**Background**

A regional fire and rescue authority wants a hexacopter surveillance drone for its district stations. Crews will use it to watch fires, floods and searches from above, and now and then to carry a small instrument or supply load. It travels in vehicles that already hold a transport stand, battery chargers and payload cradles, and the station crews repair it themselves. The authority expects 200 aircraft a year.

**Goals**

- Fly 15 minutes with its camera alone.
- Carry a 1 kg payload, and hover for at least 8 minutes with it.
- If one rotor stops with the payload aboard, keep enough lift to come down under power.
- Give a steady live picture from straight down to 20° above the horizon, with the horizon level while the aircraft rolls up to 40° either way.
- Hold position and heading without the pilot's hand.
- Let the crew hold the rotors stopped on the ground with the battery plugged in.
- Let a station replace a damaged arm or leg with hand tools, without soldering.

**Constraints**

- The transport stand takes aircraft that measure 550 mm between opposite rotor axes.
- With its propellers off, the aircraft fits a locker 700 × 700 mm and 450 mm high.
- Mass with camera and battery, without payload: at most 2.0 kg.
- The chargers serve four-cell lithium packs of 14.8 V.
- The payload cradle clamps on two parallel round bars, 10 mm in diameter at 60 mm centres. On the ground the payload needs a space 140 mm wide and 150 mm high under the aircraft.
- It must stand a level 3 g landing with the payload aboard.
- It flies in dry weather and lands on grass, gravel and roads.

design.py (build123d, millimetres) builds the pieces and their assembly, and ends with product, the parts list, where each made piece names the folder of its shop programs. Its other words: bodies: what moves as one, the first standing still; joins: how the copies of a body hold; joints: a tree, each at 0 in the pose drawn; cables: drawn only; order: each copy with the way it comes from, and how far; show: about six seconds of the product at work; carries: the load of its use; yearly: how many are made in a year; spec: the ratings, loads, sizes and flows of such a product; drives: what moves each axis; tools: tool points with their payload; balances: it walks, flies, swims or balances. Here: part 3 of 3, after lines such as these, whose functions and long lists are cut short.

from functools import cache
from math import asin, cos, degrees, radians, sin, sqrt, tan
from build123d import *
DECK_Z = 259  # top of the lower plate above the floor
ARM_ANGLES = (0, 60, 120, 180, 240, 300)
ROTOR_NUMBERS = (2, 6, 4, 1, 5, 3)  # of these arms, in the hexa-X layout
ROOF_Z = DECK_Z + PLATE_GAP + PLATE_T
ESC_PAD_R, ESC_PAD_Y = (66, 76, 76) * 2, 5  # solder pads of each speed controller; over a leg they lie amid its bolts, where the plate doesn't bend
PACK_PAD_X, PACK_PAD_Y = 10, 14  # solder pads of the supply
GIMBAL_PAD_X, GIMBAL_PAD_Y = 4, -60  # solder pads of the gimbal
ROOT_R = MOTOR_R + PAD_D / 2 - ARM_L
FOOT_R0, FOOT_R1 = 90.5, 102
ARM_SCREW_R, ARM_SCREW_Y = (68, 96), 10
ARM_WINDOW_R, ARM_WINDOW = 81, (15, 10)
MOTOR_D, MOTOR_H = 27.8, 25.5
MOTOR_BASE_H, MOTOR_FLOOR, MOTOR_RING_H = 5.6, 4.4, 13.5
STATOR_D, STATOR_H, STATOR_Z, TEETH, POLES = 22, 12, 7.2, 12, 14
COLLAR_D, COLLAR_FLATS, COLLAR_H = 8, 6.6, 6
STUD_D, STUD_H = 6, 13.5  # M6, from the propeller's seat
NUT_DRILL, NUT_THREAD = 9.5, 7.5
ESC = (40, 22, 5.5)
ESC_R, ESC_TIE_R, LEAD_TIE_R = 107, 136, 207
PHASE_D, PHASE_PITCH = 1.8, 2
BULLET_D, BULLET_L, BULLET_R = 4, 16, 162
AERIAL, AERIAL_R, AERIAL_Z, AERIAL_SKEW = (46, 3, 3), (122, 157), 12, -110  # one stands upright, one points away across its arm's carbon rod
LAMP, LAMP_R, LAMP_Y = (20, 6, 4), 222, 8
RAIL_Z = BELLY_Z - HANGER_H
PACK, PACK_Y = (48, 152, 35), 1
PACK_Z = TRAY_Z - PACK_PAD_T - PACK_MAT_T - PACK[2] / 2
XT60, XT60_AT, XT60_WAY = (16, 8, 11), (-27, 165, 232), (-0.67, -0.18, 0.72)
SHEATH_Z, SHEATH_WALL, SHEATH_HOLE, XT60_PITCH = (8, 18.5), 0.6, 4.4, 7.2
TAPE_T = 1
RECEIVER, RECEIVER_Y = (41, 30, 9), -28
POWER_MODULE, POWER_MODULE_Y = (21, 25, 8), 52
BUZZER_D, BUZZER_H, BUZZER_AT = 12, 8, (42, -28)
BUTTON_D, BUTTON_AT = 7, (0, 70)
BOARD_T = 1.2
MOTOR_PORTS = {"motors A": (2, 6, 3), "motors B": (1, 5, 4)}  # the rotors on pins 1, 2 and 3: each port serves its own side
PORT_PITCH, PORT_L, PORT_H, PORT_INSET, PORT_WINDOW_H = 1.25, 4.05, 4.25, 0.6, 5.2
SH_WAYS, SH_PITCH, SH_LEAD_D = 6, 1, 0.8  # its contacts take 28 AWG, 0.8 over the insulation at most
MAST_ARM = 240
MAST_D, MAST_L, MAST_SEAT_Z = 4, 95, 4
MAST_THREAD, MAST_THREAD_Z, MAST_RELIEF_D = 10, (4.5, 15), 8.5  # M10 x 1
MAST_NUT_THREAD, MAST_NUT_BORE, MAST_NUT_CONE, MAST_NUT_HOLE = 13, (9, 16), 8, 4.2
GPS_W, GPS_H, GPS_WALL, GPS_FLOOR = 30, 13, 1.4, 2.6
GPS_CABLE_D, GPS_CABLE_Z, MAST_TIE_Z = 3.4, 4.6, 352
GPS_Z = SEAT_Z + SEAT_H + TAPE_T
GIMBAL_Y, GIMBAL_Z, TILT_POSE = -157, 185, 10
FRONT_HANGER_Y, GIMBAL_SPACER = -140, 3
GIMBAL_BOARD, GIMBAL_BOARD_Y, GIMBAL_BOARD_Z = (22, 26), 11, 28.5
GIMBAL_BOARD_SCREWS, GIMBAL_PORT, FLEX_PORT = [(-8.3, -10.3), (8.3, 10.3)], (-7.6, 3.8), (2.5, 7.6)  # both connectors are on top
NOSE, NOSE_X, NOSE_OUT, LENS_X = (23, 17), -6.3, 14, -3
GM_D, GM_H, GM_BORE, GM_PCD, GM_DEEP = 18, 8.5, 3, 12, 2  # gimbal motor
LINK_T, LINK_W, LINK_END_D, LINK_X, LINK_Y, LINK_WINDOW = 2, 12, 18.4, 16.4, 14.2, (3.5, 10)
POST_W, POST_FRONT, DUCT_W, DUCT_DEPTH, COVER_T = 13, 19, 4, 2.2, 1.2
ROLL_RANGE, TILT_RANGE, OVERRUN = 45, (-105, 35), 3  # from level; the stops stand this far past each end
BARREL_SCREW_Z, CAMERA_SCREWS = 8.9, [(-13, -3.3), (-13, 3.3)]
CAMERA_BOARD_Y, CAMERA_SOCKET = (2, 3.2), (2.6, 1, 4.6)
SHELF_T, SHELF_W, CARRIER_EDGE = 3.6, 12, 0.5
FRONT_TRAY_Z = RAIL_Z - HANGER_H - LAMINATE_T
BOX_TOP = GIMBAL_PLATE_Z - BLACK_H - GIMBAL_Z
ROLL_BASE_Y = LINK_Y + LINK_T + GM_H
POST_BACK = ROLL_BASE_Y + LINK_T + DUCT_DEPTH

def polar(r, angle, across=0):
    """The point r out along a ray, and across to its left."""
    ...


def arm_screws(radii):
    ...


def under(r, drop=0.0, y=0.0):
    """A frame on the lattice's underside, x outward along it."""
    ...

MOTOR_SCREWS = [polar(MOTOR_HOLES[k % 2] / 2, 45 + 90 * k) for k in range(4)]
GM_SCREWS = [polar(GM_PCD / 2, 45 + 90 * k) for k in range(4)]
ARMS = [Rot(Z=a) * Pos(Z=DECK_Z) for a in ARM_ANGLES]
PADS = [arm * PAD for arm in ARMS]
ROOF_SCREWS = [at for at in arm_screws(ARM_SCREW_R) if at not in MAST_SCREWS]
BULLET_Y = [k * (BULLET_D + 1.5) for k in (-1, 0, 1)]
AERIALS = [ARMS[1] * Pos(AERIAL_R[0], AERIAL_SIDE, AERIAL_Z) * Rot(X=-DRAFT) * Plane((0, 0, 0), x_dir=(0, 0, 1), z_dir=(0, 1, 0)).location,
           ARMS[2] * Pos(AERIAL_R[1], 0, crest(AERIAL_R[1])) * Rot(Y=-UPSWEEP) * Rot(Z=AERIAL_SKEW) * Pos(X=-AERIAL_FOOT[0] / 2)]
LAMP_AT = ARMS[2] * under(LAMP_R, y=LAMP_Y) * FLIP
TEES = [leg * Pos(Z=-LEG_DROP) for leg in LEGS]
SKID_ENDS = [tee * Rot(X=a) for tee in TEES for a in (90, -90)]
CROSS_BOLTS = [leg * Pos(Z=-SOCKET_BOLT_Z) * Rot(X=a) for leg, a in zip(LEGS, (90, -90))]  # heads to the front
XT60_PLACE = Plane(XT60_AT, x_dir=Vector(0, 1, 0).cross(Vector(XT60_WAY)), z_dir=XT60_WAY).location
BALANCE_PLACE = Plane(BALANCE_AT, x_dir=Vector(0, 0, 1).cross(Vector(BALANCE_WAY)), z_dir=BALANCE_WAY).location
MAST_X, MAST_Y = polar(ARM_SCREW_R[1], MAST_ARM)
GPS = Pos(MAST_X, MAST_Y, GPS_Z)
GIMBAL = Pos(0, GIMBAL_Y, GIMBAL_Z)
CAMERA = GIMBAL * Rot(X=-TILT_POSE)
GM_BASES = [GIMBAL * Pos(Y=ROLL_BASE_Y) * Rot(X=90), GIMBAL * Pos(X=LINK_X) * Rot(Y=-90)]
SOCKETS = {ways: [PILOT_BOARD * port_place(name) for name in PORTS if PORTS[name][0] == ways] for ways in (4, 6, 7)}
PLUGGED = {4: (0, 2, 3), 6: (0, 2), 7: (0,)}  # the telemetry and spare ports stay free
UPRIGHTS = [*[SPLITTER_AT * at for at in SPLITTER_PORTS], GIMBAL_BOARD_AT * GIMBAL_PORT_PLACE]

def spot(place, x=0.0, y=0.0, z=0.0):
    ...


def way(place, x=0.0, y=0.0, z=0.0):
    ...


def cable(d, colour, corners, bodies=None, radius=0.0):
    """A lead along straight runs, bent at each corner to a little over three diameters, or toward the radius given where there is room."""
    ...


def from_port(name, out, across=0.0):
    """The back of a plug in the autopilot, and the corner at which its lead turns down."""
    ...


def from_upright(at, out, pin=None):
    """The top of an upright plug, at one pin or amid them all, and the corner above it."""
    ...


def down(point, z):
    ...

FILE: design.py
def arm_cables(k):
    arm, pad, esc = ARMS[k], PADS[k], ARMS[k] * under(ESC_R, ESC[2] / 2)
    leads = [cable(2.2, colour, [spot(esc, 0.2, s * 3), spot(esc, -8, s * 3), spot(arm, FOOT_R0 - 2, s * 3.6, 1.15), spot(arm, ESC_PAD_R[k], s * ESC_PAD_Y, 1.15)])
             for s, colour in ((1, "red"), (-1, "black"))]
    name, pin = next((name, rotors.index(ROTOR_NUMBERS[k])) for name, rotors in MOTOR_PORTS.items() if ROTOR_NUMBERS[k] in rotors)
    start, corner = from_port(name, 9, (pin - 1.5) * PORT_PITCH)
    level = 14.5 + pin * 1.2
    leads.append(cable(1, "white", [start, corner, down(corner, level), spot(arm, ROOT_R - 6, 0, level - 2), spot(arm, FOOT_R0, 0, 8), spot(esc, -5), spot(esc, 0.2)]))
    for j, y in enumerate(BULLET_Y):
        bullet, close = arm * under(BULLET_R, BULLET_D / 2, y), (j - 1) * PHASE_PITCH
        tied = arm * under(LEAD_TIE_R, PHASE_D / 2 + 0.3, close)
        leads.append(cable(PHASE_D, "black", [spot(esc, ESC[0] - 0.2, y), spot(esc, ESC[0] + 4, y), spot(bullet, -4), spot(bullet)]))
        leads.append(cable(PHASE_D, "black", [spot(bullet, BULLET_L), spot(bullet, BULLET_L + 6), spot(tied, -7), spot(tied, 6), spot(tied, 27, 0, -3.6),
                                              spot(pad, -11.4, close, -11), spot(pad, -10.6, close, STATOR_Z - 2)], radius=8))
    return leads


def supply_cables():
    leads, rear, deck = [], PACK_Y + PACK[1] / 2, DECK_Z + TAPE_T + POWER_MODULE[2] / 2
    for s, colour in ((1, "red"), (-1, "black")):
        pin, y = XT60_PLACE * Pos(X=s * XT60_PITCH / 2), POWER_MODULE_Y + POWER_MODULE[1] / 2
        leads.append(cable(4, colour, [(-12, rear, PACK_Z + 2 + 4 * s), (-10, rear + 45, PACK_Z + 1 + 4 * s), spot(pin, z=-XT60[2] - 24), spot(pin, z=-XT60[2])], radius=30))
        leads.append(cable(4, colour, [spot(pin, z=XT60[2]), spot(pin, z=XT60[2] + 19), (-24 + 4 * s, 122, deck + 2), (4 * s, y + 26, deck), (4 * s, y, deck)], radius=30))
        leads.append(cable(4, colour, [(5 * s, y - POWER_MODULE[1], deck), (5 * s, y - POWER_MODULE[1] - 6, deck), (PACK_PAD_X * s, PACK_PAD_Y + 7, DECK_Z + 2.05), (PACK_PAD_X * s, PACK_PAD_Y, DECK_Z + 2.05)]))
    for k in range(5):
        pin = BALANCE_PLACE * Pos(X=2.5 * (k - 2))
        leads.append(cable(1.2, "black" if k else "red", [(-10 + 1.3 * (k - 2), rear, PACK_Z - 7), (-10 + 1.3 * (k - 2), rear + 16, PACK_Z - 7), spot(pin, z=9), spot(pin)], radius=20))
    return leads

def signal_cables():
    top, front, back = DECK_Z + TAPE_T + RECEIVER[2], RECEIVER_Y - RECEIVER[1] / 2, RECEIVER_Y + RECEIVER[1] / 2
    start, corner = from_port("receiver", 9.5)
    leads = [cable(2, "red", [start, corner, (corner.X, corner.Y, top)])]
    start, corner = from_port("power", 8)
    leads.append(cable(2, "red", [start, corner, down(corner, 6), (26, POWER_MODULE_Y - 9, DECK_Z + 6), (POWER_MODULE[0] / 2, POWER_MODULE_Y - 9, DECK_Z + 6)]))
    start, corner = from_port("gps", 11)
    tied, z = MAST_Y + MAST_D / 2 + GPS_CABLE_D / 2 + 0.3, GPS_Z + GPS_CABLE_Z
    window = Vector(*polar(ARM_WINDOW_R + 3.5, MAST_ARM), DECK_Z + 13.5)
    leads.append(cable(GPS_CABLE_D, "black", [spot(GPS, 0, GPS_W / 2 - GPS_WALL - 0.3, GPS_CABLE_Z), (MAST_X, MAST_Y + 27, z), (MAST_X - 5, MAST_Y + 27, z - 18.5), (MAST_X, tied, MAST_TIE_Z + 8.5),
                                              (MAST_X, tied, MAST_TIE_Z - 7), (MAST_X + 26, MAST_Y - 8, MAST_TIE_Z - 26), (MAST_X + 24, MAST_Y - 5, ROOF_Z + 22), (window.X, window.Y, ROOF_Z + 8), window,
                                              (*polar(50, MAST_ARM), window.Z), down(corner, 13.5), corner, start]))
    plugs = [from_upright(at, 6) for at in UPRIGHTS[:2]]
    start, corner = from_port("splitter", 8)
    leads.append(cable(1.6, "white", [start, corner, down(corner, 15.5), *plugs[1][::-1]]))
    leads.append(cable(1.4, "red", [*plugs[0], (-48, -8, DECK_Z + 11), (-50, 26, DECK_Z + 9), (*polar(92, 146), DECK_Z + 6), spot(ARMS[2], 140, 22, -4), spot(LAMP_AT, -22, 0, 3.2), spot(LAMP_AT, -LAMP[0] / 2, 0, 3.2)], radius=60))
    for s, colour, *pins in ((1.1, "black", 6, 2), (0, "red", 5, 1), (-1.1, "white", 4, None)):  # the button's ground, light and contact; the buzzer's minus and 5 V
        button, buzzer = (from_upright(at, 6, pin) for at, pin in zip(UPRIGHTS[2:4], pins))
        high, (x, y) = DECK_Z + 14.6 + s, BUZZER_AT
        leads.append(cable(SH_LEAD_D, colour, [*button, (-19, -2, high), (-17, BUTTON_AT[1], high), (0.3 - BUTTON_D / 2, BUTTON_AT[1], high)]))
        if s >= 0:
            leads.append(cable(SH_LEAD_D, colour, [*buzzer, (0, s - 26, DECK_Z + 16), (x - 15, y + s, DECK_Z + 13), (x - 13, y + s, DECK_Z + 4), (x - BUZZER_D / 2, y + s, DECK_Z + 4)]))
    leads.append(cable(1.1, "black", [(-15, back, top - 3), (-26, 62, top - 4), (-29, 97, DECK_Z + 5), (-29, 100, DECK_Z - 22), (-4, 105, DECK_Z - 38), (32, 109, DECK_Z - 33),
                                      spot(AERIALS[0], -22, 0, AERIAL[2] / 2), spot(AERIALS[0], 0, 0, AERIAL[2] / 2)], radius=20))
    leads.append(cable(1.1, "black", [(-18, back, top - 3), (-40, 24, top - 4), (*polar(92, 150), DECK_Z + 4), spot(ARMS[2], 130, 34, -18),
                                      spot(AERIALS[1], -20, 0, AERIAL[2] / 2), spot(AERIALS[1], 0, 0, AERIAL[2] / 2)], radius=20))
    starts = [(GIMBAL_PAD_X, GIMBAL_PAD_Y, DECK_Z + 0.6), (-GIMBAL_PAD_X, GIMBAL_PAD_Y, DECK_Z + 0.6), (-10, front, top - 5), (-12, front, top - 5)]
    for k, (begin, colour) in enumerate(zip(starts, ("red", "black", "yellow", "white"))):  # supply, video and control of the gimbal
        (start, _), x, gap = from_upright(UPRIGHTS[4], 0, k + 1), -16 - 1.3 * k, FRONT_TRAY_Z - GIMBAL_SPACER / 2
        lane = start.X - 1.2 * (k - 2)  # side by side between the tray and the gimbal's plate
        leads.append(cable(SH_LEAD_D, colour, [begin, (x, -75, DECK_Z + 4), (x, -90, DECK_Z + 3), (x + 3, -108, gap), (lane, -120, gap), (lane, start.Y, gap), start]))
    return leads


def gimbal_cables():
    """Three tails of one flexible circuit, slit into strands where they twist: to the roll motor, through its shaft to the tilt motor, and on to the camera.
    It is threaded from the board's end; the tails are 2.6 wide at most, and pass the hollow shafts. An arch over the board lets its tongue into
    the connector, and a loop behind the shelf lets the camera be plugged in outside the barrel."""
    duct, inside, outside = POST_BACK - DUCT_DEPTH / 2, LINK_Y - 0.6, LINK_X + LINK_T + 0.8
    mouth, z, arch = GIMBAL_BOARD_Y + FLEX_PORT[1], GIMBAL_BOARD_Z + BOARD_T + 0.6, BOX_TOP - 0.4
    leave = lambda x, to: [spot(GIMBAL, FLEX_PORT[0] + x, mouth, z), spot(GIMBAL, FLEX_PORT[0] + x, mouth + 4, z), spot(GIMBAL, x, mouth + 5.5, arch), spot(GIMBAL, x, duct, arch), spot(GIMBAL, x, duct, to)]
    behind, socket = CAMERA_BOARD_Y[1] + SHELF_T + 1.2, CAMERA_BOARD_Y[1] + CAMERA_SOCKET[1] / 2
    loop = [(3.7, 0, 0), (3.7, 0, 4), (3.7, behind, 4), (-12, behind, 4), (-12, behind, 0), (4.6, behind, 0), (4.6, socket, 0), (3, socket, 0)]
    return [cable(0.3, "brown", [*leave(1, GM_PCD / 2 + 1), spot(GIMBAL, 1, ROLL_BASE_Y, GM_PCD / 2 + 1)]),
            cable(0.3, "brown", [*leave(-0.4, 0.4), spot(GIMBAL, -0.4, inside, 0.4), spot(GIMBAL, LINK_X - 1, inside, 0.4), spot(GIMBAL, LINK_X - 1, GM_D / 2, 0.4)], ["frame"] * 5 + ["roll"] * 3),
            cable(0.3, "brown", [*leave(0.2, -0.2), spot(GIMBAL, 0.2, inside, -0.2), spot(GIMBAL, outside, inside, -0.2), spot(GIMBAL, outside), *[spot(CAMERA, *at) for at in loop]],
                  ["frame"] * 5 + ["roll"] * 3 + ["camera"] * len(loop))]


# ======================================================================== Product
def names(piece, first, last=None):
    """Copies 1 to first, or first to last."""
    return [f"{piece}-{k}" for k in (range(first, last + 1) if last else range(1, first + 1))]


def put(copies, side=None, travel=20, **more):
    copies = [copies] if isinstance(copies, str) else copies
    return {"put": copies, **({"from": list(side), "travel": travel} if side else {}), **more}


def made(folder, material, finish, **more):
    return {"folder": folder, "material": material, "finish": finish, **more}


def bought(name, material, finish, grams, **more):
    return {"bought": name, "material": material, "finish": finish, "grams": grams, **more}


def thread(male, d, pitch, start, end):
    return {"male": male, "d": d, "pitch": pitch, "from": list(start), "to": list(end)}


def per_rotor(piece, k, kinds=("CCW", "CW")):
    """The copy on arm k of a piece that comes in two hands."""
    return f"{piece} {kinds[k % 2]}-{k // 2 + 1}"


ABOVE, BELOW, FRONT, REAR, LEFT, RIGHT = (0, 0, 1), (0, 0, -1), (0, -1, 0), (0, 1, 0), (-1, 0, 0), (1, 0, 0)
NUT_KINDS = ("silver", "black")
ROTOR_NAMES = [f"rotor {n}" for n in ROTOR_NUMBERS]
MOTOR = "brushless outrunner motor 2212, 920 KV, 16.8 V, 15 A, M6 stud, in both hands"
PROPELLER = "two-blade propeller, size 1045, glass-filled nylon, balanced, with flatted bore"
GIMBAL_MOTOR = "brushless gimbal motor 1403, hollow shaft, with Hall angle sensors, 5 V 0.5 A"
ESC_UNIT = "speed controller for brushless motors, 30 A, 2 to 4 cells, PWM"
XT60_UNIT = "XT60 plug with sheath, 60 A, 100 A peak"
NYLON = "PA6-GF30"
STUD = {hand: [{**thread(True, STUD_D, 1, (0, 0, MOTOR_H + COLLAR_H), (0, 0, MOTOR_H + STUD_H)), "hand": hand}] for hand in ("right", "left")}
NUT_TAP = {hand: [{**thread(False, STUD_D, 1, (0, 0, 0), (0, 0, NUT_THREAD)), "hand": hand}] for hand in ("right", "left")}


def rotor_parts(k):
    return [f"Motor shaft-{k + 1}", f"Motor flux ring-{k + 1}", f"Motor magnets-{k + 1}", per_rotor("Motor bell", k)]


def gimbal_stator(n):
    return [f"Gimbal motor base-{n}", f"Gimbal motor windings-{n}", *names("Gimbal motor bearing", 2 * n - 1, 2 * n)]


def arm_steps(k):
    """An arm is built aside, set on its pegs under the top plate and screwed fast at once."""
    n, up, low = k + 1, way(PADS[k], z=1), way(PADS[k], z=-1)
    screws = [f"Frame screw-{13 + j}" for j, at in enumerate(ROOF_SCREWS) if at in arm_screws(ARM_SCREW_R)[4 * k:4 * n]]
    mast = [put("Mast foot-1", ABOVE), put(names("Flange screw", 2), ABOVE)] if ARM_ANGLES[k] == MAST_ARM else []
    return [{"group": f"arm {n}", "steps": [
        put(f"Arm rod-{n}"), put(f"Arm-{n}", ABOVE),  # the arm is moulded round its rod
        put(names("Insert", 4 * n - 3, 4 * n), ABOVE), put(names("Insert", 23 + 2 * n, 24 + 2 * n), BELOW),
        put([f"Motor base-{n}", f"Motor stator-{n}", f"Motor windings-{n}", *names("Motor bearing", 2 * n - 1, 2 * n), *rotor_parts(k)], up),
        put(names("Motor washer", 4 * n - 3, 4 * n), low), put(names("Motor screw", 4 * n - 3, 4 * n), low), put(f"Lead tie-{n}", in_place="tied")]},
        put(f"@arm {n}", BELOW, 40), put(screws, ABOVE), *mast]


def leg_steps(k):
    n, tee, bolt = k + 1, TEES[k], CROSS_BOLTS[k]
    ends = [put(f"Skid {part}-{2 * k + j + 1}", way(SKID_ENDS[2 * k + j], z=1), 120) for part in ("sleeve", "cap") for j in (0, 1)]
    return [{"group": f"leg {n}", "steps": [
        put(f"Tee half-{2 * n}"), put(f"Leg tube-{n}", way(tee, 1)), put(f"Skid tube-{n}", way(tee, 1)), put(f"Tee half-{2 * n - 1}", way(tee, 1)),
        put([*names("Tee screw", 2 * n - 1, 2 * n), f"Tee bolt-{n}"], way(tee, 1), 30), put(names("Nut M2.5", 6 + 3 * n, 8 + 3 * n), way(tee, -1)), *ends]},
        put(f"@leg {n}", way(tee, z=-1), 30), put(f"Leg bolt-{n}", way(bolt, z=1), 26), put(f"Nut M3-{n}", way(bolt, z=-1), 6)]


def hanger_group(n):
    return {"group": f"hanger {n}", "steps": [put(f"Hanger-{n}"), put(f"Grommet-{n}", FRONT, 12)]}


def plug_steps():
    pilot = [(f"Plug {ways}-way-{j + 1}", SOCKETS[ways][k]) for ways in PLUGGED for j, k in enumerate(PLUGGED[ways])]
    return [put(name, way(at, y=-1), 6) for name, at in pilot]


PILOT_SOCKETS = [*names("Socket 4-way", 4), *names("Socket 6-way", 3), "Socket 7-way-1", "USB socket-1"]
ORDER = [
    put("Lower plate-1"),
    put(names("Leg socket", 2), BELOW), put(names("Socket bolt", 8), BELOW), put(names("Nut M2.5", 8), ABOVE),
    *[hanger_group(n) for n in range(1, 5)],
    {"group": "cradle", "steps": [
        put("Battery tray-1"), put(names("Battery bracket", 2), ABOVE), put(names("Hanger screw", 13, 16), BELOW), put("Battery pad-1", BELOW), put("Battery mat-1", BELOW),
        put(names("Grommet", 7, 10), FRONT, 12), put(names("Rail", 2), FRONT, 250),
        put("@hanger 1", FRONT, 130), put("@hanger 2", FRONT, 130), put("@hanger 3", REAR, 40), put("@hanger 4", REAR, 40)]},
    put("@cradle", BELOW, 40), put(names("Hanger screw", 8), ABOVE),
    put([*names("Tape pad", 2), "Splitter pad-1"], ABOVE), put(["Receiver-1", "Power module-1", "Buzzer-1"], ABOVE), put("Module tie-1", in_place="tied"),
    {"group": "splitter", "steps": [put("Splitter board-1"), put(names("Upright socket", 4), ABOVE)]}, put("@splitter", ABOVE), put(names("Upright plug", 4), ABOVE),
    # The speed controllers are soldered on while the lower plate lies open; an arm is changed later at its bullet plugs, without an iron
    *[put([f"Speed controller sleeve-{n}", f"Speed controller board-{n}"], ABOVE) for n in range(1, 7)],
    {"group": "arms", "steps": [put("Top plate-1"), *[step for k in range(6) for step in arm_steps(k)], put("Safety button-1", ABOVE)]},
    put("@arms", ABOVE, 60), put(names("Frame screw", 12), BELOW),
    put(names("Controller tie", 6), in_place="tied"), put(names("Bullet plug", 18), BELOW),
    put("Aerial-1", way(AERIALS[0], z=1)), put("Aerial-2", ABOVE), put("Status lamp-1", BELOW), put("Lamp tie-1", in_place="tied"),
    *[step for k in range(2) for step in leg_steps(k)],
    {"group": "platform", "steps": [put("Platform plate-1"), put(names("Blue damper", 4), ABOVE), put("Platform plate-2", ABOVE)]},
    put("Platform pad-1", ABOVE), put("@platform", ABOVE),
    {"group": "autopilot board", "steps": [put("Autopilot board-1"), put(PILOT_SOCKETS, ABOVE)]},
    {"group": "autopilot", "steps": [put("Autopilot floor-1"), put("@autopilot board", ABOVE), put("Autopilot cover-1", ABOVE), put(names("Case screw", 3), BELOW)]},
    put("Autopilot pad-1", ABOVE), put("@autopilot", ABOVE), *plug_steps(),
    put("Mast nut-1", ABOVE, 30), put("Mast rod-1", ABOVE, 40), put("Mast seat-1", ABOVE), put("Tape pad-3", ABOVE),
    {"group": "gps", "steps": [put("GPS floor-1"), put("GNSS module-1", ABOVE), put("GPS cover-1", ABOVE), put(names("Case screw", 4, 7), BELOW)]},
    put("@gps", ABOVE), put("Mast tie-1", in_place="tied"),
    {"group": "eye", "steps": [put("Camera carrier-1"), put("Camera module-1", way(CAMERA, y=-1)), put(names("Camera screw", 2), way(CAMERA, y=-1))]},
    {"group": "camera", "steps": [
        put("Camera barrel-1"), put([*gimbal_stator(2), "Gimbal motor bell-2"], RIGHT), put(names("Gimbal screw", 9, 12), LEFT, 30),
        put("Camera glass-1", way(CAMERA, y=-1))]},
    {"group": "link", "steps": [put("Gimbal link-1"), put("Lead bush-1", FRONT, 5), put("Lead bush-2", RIGHT, 5)]},
    {"group": "gimbal board", "steps": [put("Gimbal board-1"), put("Upright socket-5", ABOVE)]},
    {"group": "gimbal", "steps": [
        put("Gimbal base-1"), put([*gimbal_stator(1), "Gimbal motor bell-1"], FRONT), put(names("Gimbal screw", 4), REAR),
        put("@link", FRONT), put(names("Gimbal screw", 5, 8), FRONT), put("@camera", FRONT, 30), put(names("Gimbal screw", 13, 14), RIGHT),
        put("@gimbal board", ABOVE), put(names("Small screw", 2), ABOVE),
        # The flexible circuit is latched on the board, threaded through both shafts and plugged into the camera; only then is the gimbal closed
        put("@eye", LEFT, 30), put(names("Small screw", 5, 6), LEFT),
        put("Motor cap-1", RIGHT), put(names("Cap screw", 2), RIGHT), put("Post cover-1", REAR), put(names("Small screw", 3, 4), REAR), put(names("Black damper", 4), ABOVE)]},
    hanger_group(5), hanger_group(6),
    {"group": "front tray", "steps": [
        put("Front tray-1"), put("@hanger 5", ABOVE), put("@hanger 6", ABOVE), put(names("Hanger screw", 9, 12), BELOW),
        put(names("Spacer", 4), BELOW), put("Gimbal plate-1", BELOW), put(names("Gimbal bolt", 4), BELOW), put(names("Nut M2.5", 15, 18), ABOVE), put("@gimbal", BELOW)]},
    put("@front tray", FRONT, 60), put("Upright plug-5", ABOVE),
    *[put(per_rotor("Propeller", k), way(PADS[k], z=1)) for k in range(6)],
    *[put(per_rotor("Bullet nut", k, NUT_KINDS), way(PADS[k], z=1)) for k in range(6)],
    put(["XT60 plug-1", "XT60 sheath-1"], BELOW),  # it comes on the power module's leads
    put("Battery-1", BELOW), put(names("Strap", 2), in_place="wound"),
    put("Balance plug-1", BELOW), put("XT60 socket-1", way(XT60_PLACE, z=-1)),  # both come on the pack's leads
]

JOINS = [
    *[[f"Arm-{n}", f"Arm rod-{n}", "overmould"] for n in range(1, 7)],
    # The inserts are knurled, and melted in with a hot tip
    *[[insert, f"Arm-{n}", "press"] for n in range(1, 7) for insert in names("Insert", 4 * n - 3, 4 * n) + names("Insert", 23 + 2 * n, 24 + 2 * n)],
    *[[f"{tie}-{n}", f"{held}-{n}", "tie"] for n in range(1, 7) for tie, held in (("Controller tie", "Arm"), ("Controller tie", "Speed controller sleeve"), ("Lead tie", "Arm"))],
    ["Aerial-1", "Arm-2", "glue"], ["Aerial-2", "Arm-3", "glue"], ["Status lamp-1", "Arm-3", "glue"], ["Lamp tie-1", "Arm-3", "tie"], ["Lamp tie-1", "Status lamp-1", "tie"],
    *[[f"Leg socket-{n}", f"Leg tube-{n}", "clamp"] for n in (1, 2)],
    *[[f"Skid {part}-{n}", f"Skid tube-{(n + 1) // 2}", "press"] for n in range(1, 5) for part in ("sleeve", "cap")],
    *[[f"Grommet-{n}", f"Rail-{2 - n % 2}", "press"] for n in range(1, 11)],
    *[[f"Grommet-{n}", f"Hanger-{n}" if n < 7 else f"Battery bracket-{(n - 5) // 2}", "snap"] for n in range(1, 11)],
    ["Battery pad-1", "Battery tray-1", "glue"], ["Battery mat-1", "Battery pad-1", "glue"],
    *[[strap, held, "tie"] for strap in names("Strap", 2) for held in ("Battery-1", "Battery tray-1")],
    ["XT60 plug-1", "XT60 socket-1", "press"],  # held by sprung pins, and the pair hangs on its four leads
    ["Module tie-1", "Power module-1", "tie"], ["Module tie-1", "Lower plate-1", "tie"],
    *[[pad, held, "glue"] for pad, *pair in (
        ("Tape pad-1", "Lower plate-1", "Receiver-1"), ("Tape pad-2", "Lower plate-1", "Power module-1"), ("Tape pad-3", "Mast seat-1", "GPS floor-1"),
        ("Splitter pad-1", "Lower plate-1", "Splitter board-1"), ("Platform pad-1", "Top plate-1", "Platform plate-1"),
        ("Autopilot pad-1", "Platform plate-2", "Autopilot floor-1")) for held in pair],
    ["Buzzer-1", "Lower plate-1", "glue"], ["Safety button-1", "Top plate-1", "snap"],
    *[[damper, plate, "snap"] for damper in names("Blue damper", 4) for plate in names("Platform plate", 2)],
    *[[damper, plate, "snap"] for damper in names("Black damper", 4) for plate in ("Gimbal plate-1", "Gimbal base-1")],
    *[[part, "Autopilot board-1", "solder"] for part in PILOT_SOCKETS],
    *[[part, "Splitter board-1", "solder"] for part in names("Upright socket", 4)], ["Upright socket-5", "Gimbal board-1", "solder"],
    *[[f"Plug {ways}-way-{j + 1}", f"Socket {ways}-way-{k + 1}", "snap"] for ways in PLUGGED for j, k in enumerate(PLUGGED[ways])],
    # The accessories' upright plugs hold by friction ribs, and pull out by hand
    *[[f"Upright plug-{n}", f"Upright socket-{n}", "press"] for n in range(1, 6)],
    ["Mast foot-1", "Mast rod-1", "clamp"], ["Mast seat-1", "Mast rod-1", "glue"], ["Mast tie-1", "Mast rod-1", "tie"],
    ["Camera glass-1", "Camera barrel-1", "glue"], *[[sleeve, "Gimbal link-1", "glue"] for sleeve in names("Lead bush", 2)],
    # Screws in inserts and in motors, and the bullet nuts, are set with thread locker, which is not listed
]

product = {
    "name": "Hexacopter surveillance drone, 550 mm",
    "yearly": 200,
    "pieces": {
        "Lower plate": made("lower_plate", "FR4", "#1c1c1e plastic"),
        "Top plate": made("top_plate", "FR4", "#1c1c1e plastic"),
        "Arm": made("arm", NYLON, "black plastic"),
        "Bullet nut silver": made("bullet_nut", "aluminium 6061-T6", "aluminium", threads=NUT_TAP["right"]),
        "Bullet nut black": made("bullet_nut_left", "aluminium 6061-T6", "black anodised", threads=NUT_TAP["left"]),
        "Leg socket": made("leg_socket", NYLON, "black plastic"),
        "Tee half": made("tee_half", NYLON, "black plastic"),
        "Skid sleeve": made("skid_sleeve", "foam", "black foam"),
        "Hanger": made("hanger", NYLON, "black plastic"),
        "Battery bracket": made("battery_bracket", "PA12", "black plastic"),
        "Battery tray": made("battery_tray", "FR4", "black plastic"),
        "Battery pad": made("battery_pad", "foam", "black foam"),
        "Battery mat": made("battery_mat", "foam", "black foam"),
        "Front tray": made("front_tray", "FR4", "black plastic"),
        "Tape pad": made("tape_pad", "foam", "grey foam"),
        "Splitter pad": made("splitter_pad", "foam", "grey foam"),
        "Splitter board": made("splitter_board", "FR4", "green plastic"),
        "Platform pad": made("platform_pad", "foam", "grey foam"),
        "Platform plate": made("platform_plate", "FR4", "black plastic"),
        "Autopilot pad": made("autopilot_pad", "foam", "grey foam"),
        "Autopilot floor": made("autopilot_floor", "PA12", "#463a96 paint"),
        "Autopilot cover": made("autopilot_cover", "PA12", "#463a96 paint"),
        "Autopilot board": made("autopilot_board", "FR4", "green plastic"),
        "Mast foot": made("mast_foot", "aluminium 6061-T6", "black anodised", threads=[thread(True, MAST_THREAD, 1, (0, 0, MAST_THREAD_Z[0]), (0, 0, MAST_THREAD_Z[1]))]),
        "Mast nut": made("mast_nut", "aluminium 6061-T6", "black anodised", threads=[thread(False, MAST_THREAD, 1, (0, 0, 0), (0, 0, MAST_NUT_THREAD))]),
        "Mast seat": made("mast_seat", "aluminium 6061-T6", "black anodised"),
        "GPS floor": made("gps_floor", "PA12", "black plastic"),
        "GPS cover": made("gps_cover", "PA12", "black plastic"),
        "Gimbal plate": made("gimbal_plate", "FR4", "black plastic"),
        "Gimbal base": made("gimbal_base", "PA12", "black plastic"),
        "Gimbal board": made("gimbal_board", "FR4", "green plastic"),
        "Post cover": made("post_cover", "PA12", "black plastic"),
        "Gimbal link": made("gimbal_link", "aluminium 5052-H32", "black anodised"),
        "Motor cap": made("motor_cap", "PA12", "black plastic"),
        "Camera barrel": made("camera_barrel", "PA12", "black plastic"),
        "Camera carrier": made("camera_carrier", "aluminium 6061-T6", "black anodised",
                               threads=[thread(False, 2, 0.4, (x, CAMERA_BOARD_Y[1], z), (x, CAMERA_BOARD_Y[1] + SHELF_T, z)) for x, z in CAMERA_SCREWS]),

        "Motor base": bought(MOTOR, "aluminium 6061", "#c8141e paint", 6.2, threads=[thread(False, 3, 0.5, (*at, 0), (*at, MOTOR_FLOOR)) for at in MOTOR_SCREWS]),
        "Motor stator": bought(MOTOR, "silicon steel", "steel", 13.5),
        "Motor windings": bought(MOTOR, "copper", "copper", 8),
        "Motor bearing": bought(MOTOR, "bearing steel", "steel", 0.8),
        "Motor shaft": bought(MOTOR, "hardened steel", "steel", 1.6),
        "Motor flux ring": bought(MOTOR, "steel", "black paint", 8),
        "Motor magnets": bought(MOTOR, "neodymium", "nickel", 9),
        "Motor bell CCW": bought(MOTOR, "aluminium 6061", "#c8141e paint", 5.2, threads=STUD["right"]),
        "Motor bell CW": bought(MOTOR, "aluminium 6061", "#c8141e paint", 5.2, threads=STUD["left"]),
        "Propeller CCW": bought(f"{PROPELLER}, anticlockwise", NYLON, "#2c2e33 plastic", 11),
        "Propeller CW": bought(f"{PROPELLER}, clockwise", NYLON, "#2c2e33 plastic", 11),
        "Speed controller sleeve": bought(ESC_UNIT, "PVC", "#aaa79e plastic", 1),
        "Speed controller board": bought(ESC_UNIT, "FR4", "green plastic", 9),
        "Gimbal motor base": bought(GIMBAL_MOTOR, "aluminium 6061", "black anodised", 1.3, threads=[thread(False, 2, 0.4, (*at, 0), (*at, GM_DEEP)) for at in GM_SCREWS]),
        "Gimbal motor windings": bought(GIMBAL_MOTOR, "copper on silicon steel", "copper", 2.2),
        "Gimbal motor bearing": bought(GIMBAL_MOTOR, "bearing steel", "steel", 0.3),
        "Gimbal motor bell": bought(GIMBAL_MOTOR, "aluminium and steel", "black anodised", 4, threads=[thread(False, 2, 0.4, (*at, GM_H), (*at, GM_H - GM_DEEP)) for at in GM_SCREWS]),
        "Battery": bought("lithium polymer battery pack 4S, 14.8 V, 6000 mAh, 35C, with balance lead", "lithium polymer", "#f0620e plastic", 563),
        "Power module": bought("power module 30 V 90 A, current sensor and 5 V 3 A regulator", "FR4", "black plastic", 17),
        "Receiver": bought("radio receiver 2.4 GHz with telemetry and video link, 5 V", "ABS", "black plastic", 14),
        "Aerial": bought("sleeve dipole aerial 2.4 GHz, self-adhesive", "ABS", "#3a3b3e plastic", 1),
        "GNSS module": bought("GNSS receiver module with compass and 18 mm patch aerial, 5 V", "FR4 and ceramic", "#c9b79a plastic", 10),
        "Camera module": bought("camera module 1080p with M7 lens and inertial sensor, 5 V 1 W", "FR4 and glass", "black plastic", 3),
        "Camera glass": bought("glass window 9.6 x 1, coated", "glass", "clear", 0.2),
        "Status lamp": bought("LED lamp module, green, 5 V 0.1 W, self-adhesive", "PC", "#7fe0b0 plastic", 1),
        "Buzzer": bought("buzzer 12 mm, 5 V 30 mA, self-adhesive", "PBT", "black plastic", 1.6),
        "Safety button": bought("push button switch 7 mm, snap-in, lit", "PA66", "black plastic", 1),
        "XT60 plug": bought(XT60_UNIT, "PA66 and brass", "#e8a812 plastic", 3.4),
        "XT60 sheath": bought(XT60_UNIT, "PA66", "#55565c plastic", 0.8),
        "XT60 socket": bought("XT60 socket, 60 A, 100 A peak", "PA66 and brass", "#e8a812 plastic", 3.4),
        "Balance plug": bought("JST XH plug, 5 ways", "PA66", "white plastic", 0.5),
        "Bullet plug": bought("bullet connector pair 3.5 mm, 40 A, sleeved", "brass", "black rubber", 0.9),
        "Socket 4-way": bought("JST GH connector socket, 4 ways, side entry", "PA66", "#ece6d6 plastic", 0.2),
        "Socket 6-way": bought("JST GH connector socket, 6 ways, side entry", "PA66", "#ece6d6 plastic", 0.2),
        "Socket 7-way": bought("JST GH connector socket, 7 ways, side entry", "PA66", "#ece6d6 plastic", 0.2),
        "Upright socket": bought("JST SH connector socket, 6 ways, top entry", "PA66", "#ece6d6 plastic", 0.1),
        "Plug 4-way": bought("JST GH connector plug, 4 ways, latching", "PA66", "white plastic", 0.1),
        "Plug 6-way": bought("JST GH connector plug, 6 ways, latching", "PA66", "white plastic", 0.1),
        "Plug 7-way": bought("JST GH connector plug, 7 ways, latching", "PA66", "white plastic", 0.1),
        "Upright plug": bought("JST SH connector plug, 6 ways", "PA66", "white plastic", 0.1),
        "USB socket": bought("USB-C receptacle, 16 pins", "stainless steel", "steel", 0.5),
        "Arm rod": bought("carbon fibre rod 3 x 135", "carbon fibre", "#26272a plastic", 1.5),
        "Mast rod": bought("carbon fibre rod 4 x 95", "carbon fibre", "#26272a plastic", 1.9),
        "Leg tube": bought("carbon fibre tube 16 x 14 x 250, twill, cross-drilled at both ends", "carbon fibre", "#26272a plastic", 18),
        "Skid tube": bought("carbon fibre tube 10 x 8 x 250", "carbon fibre", "#26272a plastic", 11),
        "Rail": bought("carbon fibre tube 10 x 8 x 250", "carbon fibre", "#26272a plastic", 11),
        "Skid cap": bought("rubber end cap for 10 mm tube", "rubber", "black rubber", 0.5),
        "Grommet": bought("rubber grommet for a 13 mm hole, 13 x 10, 6 mm panel", "rubber", "black rubber", 0.9, flexible=True),
        "Blue damper": bought("silicone damping ball 11.5 x 9, for 6.5 mm holes", "silicone", "#4cc8dc rubber", 0.8, flexible=True),
        "Black damper": bought("rubber damping ball 11 x 7, for 5 mm holes", "rubber", "black rubber", 0.6, flexible=True),
        "Strap": bought("hook-and-loop strap 20 x 250 with buckle", "fabric", "black fabric", 4, flexible=True),
        "Controller tie": bought("cable tie 2.5 x 150, nylon, 80 N", "pa66", "black plastic", 0.3, flexible=True),
        "Lead tie": bought("cable tie 2.5 x 100, nylon, 80 N", "pa66", "black plastic", 0.3, flexible=True),
        "Lamp tie": bought("cable tie 2.5 x 100, nylon, 80 N", "pa66", "black plastic", 0.3, flexible=True),
        "Mast tie": bought("cable tie 2.5 x 100, nylon, 80 N", "pa66", "black plastic", 0.1, flexible=True),
        "Module tie": bought("cable tie 2.5 x 100, nylon, 80 N", "pa66", "black plastic", 0.2, flexible=True),
        "Lead bush": bought("nylon tube 4 x 3, 2.3 long", "pa66", "white plastic", 0.012),
        "Spacer": bought("round spacer M2.5 x 3, bore 2.7, outside 5, nylon", "pa66", "black plastic", 0.05),
        "Motor washer": bought("large or penny washer ISO7093 M3, 9 x 0.8, blackened steel", "mild steel", "blackened steel", 0.35),
        "Insert": {"bought": "INSERT M2.5x4"},
        "Frame screw": {"bought": "ISO4762 M2.5x6"},
        "Flange screw": {"bought": "ISO4762 M2.5x8"},
        "Socket bolt": {"bought": "ISO4762 M2.5x10"},
        "Gimbal bolt": {"bought": "ISO4762 M2.5x10"},
        "Tee screw": {"bought": "ISO4762 M2.5x12"},
        "Tee bolt": {"bought": "ISO4762 M2.5x25"},
        "Motor screw": {"bought": "ISO4762 M3x8"},
        "Leg bolt": {"bought": "ISO4762 M3x25"},
        "Nut M2.5": {"bought": "ISO10511 M2.5"},
        "Nut M3": {"bought": "ISO10511 M3"},
        "Gimbal screw": {"bought": "ISO7045 M2x4"},
        "Cap screw": {"bought": "ISO7045 M2x5", "finish": "blackened steel"},
        "Camera screw": {"bought": "ISO7045 M2x5"},
        "Hanger screw": {"bought": "TAPPING 2.2x8"},
        "Case screw": {"bought": "TAPPING 1.7x8"},
        "Small screw": {"bought": "TAPPING 1.7x5", "finish": "blackened steel"},
    },
    "bodies": {
        "frame": ["Lower plate-1"],
        **{name: [*rotor_parts(k), per_rotor("Propeller", k), per_rotor("Bullet nut", k, NUT_KINDS)] for k, name in enumerate(ROTOR_NAMES)},
        "roll": ["Gimbal motor bell-1", "Gimbal link-1", *names("Lead bush", 2), "Motor cap-1", *gimbal_stator(2), *names("Gimbal screw", 5, 8), *names("Gimbal screw", 13, 14), *names("Cap screw", 2)],
        "camera": ["Gimbal motor bell-2", "Camera barrel-1", "Camera carrier-1", "Camera module-1", "Camera glass-1", *names("Gimbal screw", 9, 12), *names("Camera screw", 2), *names("Small screw", 5, 6)],
    },
    "joins": JOINS,
    "joints": [
        *[{"name": name, "type": "hinge", "on": "frame", "moves": name, "at": list(pad.position), "axis": way(pad, z=1)} for name, pad in zip(ROTOR_NAMES, PADS)],
        {"name": "gimbal roll", "type": "hinge", "on": "frame", "moves": "roll", "at": list(GM_BASES[0].position), "axis": list(REAR), "range": [-ROLL_RANGE, ROLL_RANGE]},
        {"name": "gimbal tilt", "type": "hinge", "on": "roll", "moves": "camera", "at": list(GM_BASES[1].position), "axis": list(LEFT), "range": [a - TILT_POSE for a in TILT_RANGE]},
    ],
    # A rotor: 0.0104 N m an ampere, 11 A steadily and 15 A for a minute. It hovers at 4,350 rpm and lifts 8.4 N at 7,200 rpm, on 13 A.
    # Four cells would drive it past its rating, so the autopilot ends the throttle there, at about 70%.
    # A gimbal motor: 1 W steadily and 2.5 W at most. The roll axis is 0.0004 N m out of balance, the tilt axis under 0.0001.
    "drives": [
        *[{"joint": name, "by": [f"Motor base-{k + 1}", per_rotor("Motor bell", k)], "rated": 0.11, "peak": 0.15, "speed": 43200} for k, name in enumerate(ROTOR_NAMES)],
        *[{"joint": f"gimbal {axis}", "by": [f"Gimbal motor base-{n}", f"Gimbal motor bell-{n}"], "rated": 0.004, "peak": 0.006, "speed": 120} for n, axis in ((1, "roll"), (2, "tilt"))],
    ],
    "tools": [{"on": "Camera glass-1", "at": list(spot(CAMERA, LENS_X, -NOSE_OUT)), "payload_kg": 0},
              # A payload's cradle clamps on the two 10 mm rails at 60 mm centres, just outside the four hangers, and hangs under the pack
              {"on": "Rail-1", "at": [0, 0, RAIL_Z], "payload_kg": 1}],
    "balances": True,
    # Supply rails
    #   14.8 V (16.8 full), 55 A at full thrust, laid out for 90 A: pack > XT60 > power module > lower plate, on 12 AWG leads.
    #     With its camera alone the aircraft draws 13 to 18 A and flies 16 minutes, on a thrust of 2.7 times its weight.
    #     With the 1 kg payload it draws 24 A (354 W) and flies 12 minutes, on 1.8 times its weight.
    #     Six 30 A speed controllers: 16 AWG from the plate's pads; three 18 AWG phases, through bullet plugs, to each 15 A motor.
    #     As is usual on such aircraft the motors' supply has no fuse or cut-off, since either would drop it. The autopilot reads the
    #     pack's volts and amperes, sounds the buzzer at 14 V and lands at 13.2 V. The pack is charged off the aircraft.
    #     Gimbal board, 0.5 A: from the plate's front pads, behind a 1.5 A fuse. It makes its own 5 V and 3.3 V for both motor drivers and the camera.
    #   5 V, 3 A: power module > autopilot's power port > its regulator and two switches that limit at about 0.8 A, so that no short outside
    #     resets the processor. One switch feeds the receiver, the other the positioning module, the splitter board and the two free ports.
    #     The module's six wires (5 V, 5 V, amperes, volts, minus, minus) end in a seven-way housing, whose last way is empty.
    #   3.3 V, 0.3 A: the autopilot's regulator > processor, gyroscopes, accelerometers and barometer.
    # Signals
    #   Ports "motors A" (outputs 2, 6, 3) and "motors B" (1, 5, 4): one pulse lead to the speed controller of the rotor with that number,
    #     which commutates from back EMF. The pulses return by the supply's minus. No brakes or encoders.
    #   Port "gps": position and compass. Port "receiver": control and telemetry; two coaxial leads go on to the aerials.
    #   Port "splitter": status lamp, buzzer and safety button. The button holds all six pulse outputs off; the XT60 is the isolator.
    #   USB-C: set-up and logs on the bench; a TVS array at the receptacle guards both data lines and its 5 V.
    #   Gimbal board: control and video to the receiver; flexible circuits to each motor with its Hall sensors, and to the camera.
    "cables": [*[lead for k in range(6) for lead in arm_cables(k)], *supply_cables(), *signal_cables(), *gimbal_cables()],
    "order": ORDER,
    "show": [{"move": {**{name: (1 if k % 2 == 0 else -1) * 720 * (step + 1) for k, name in enumerate(ROTOR_NAMES)}, "gimbal roll": roll, "gimbal tilt": tilt}, "seconds": 1.5, "steady": True}
             for step, (roll, tilt) in enumerate(((0, -TILT_POSE + TILT_RANGE[0]), (35, -45), (-35, -20), (0, 0)))],
    "carries": [{"on": names("Rail", 2), "newtons": 10}],
    "spec": {"grams": 1880,
             "size": [None, None, 396], "volts": 14.8, "watts": 266, "run_hours": 0.25,  # with its camera alone
             "loads": [{"on": "Motor base-1", "newtons": 8.5, "way": way(PADS[0], z=1), "at": list(PADS[0].position)},
                       {"on": "Skid tube-1", "newtons": 42, "way": list(ABOVE), "at": list(TEES[0].position)}]},  # a 3 g landing with the payload
}
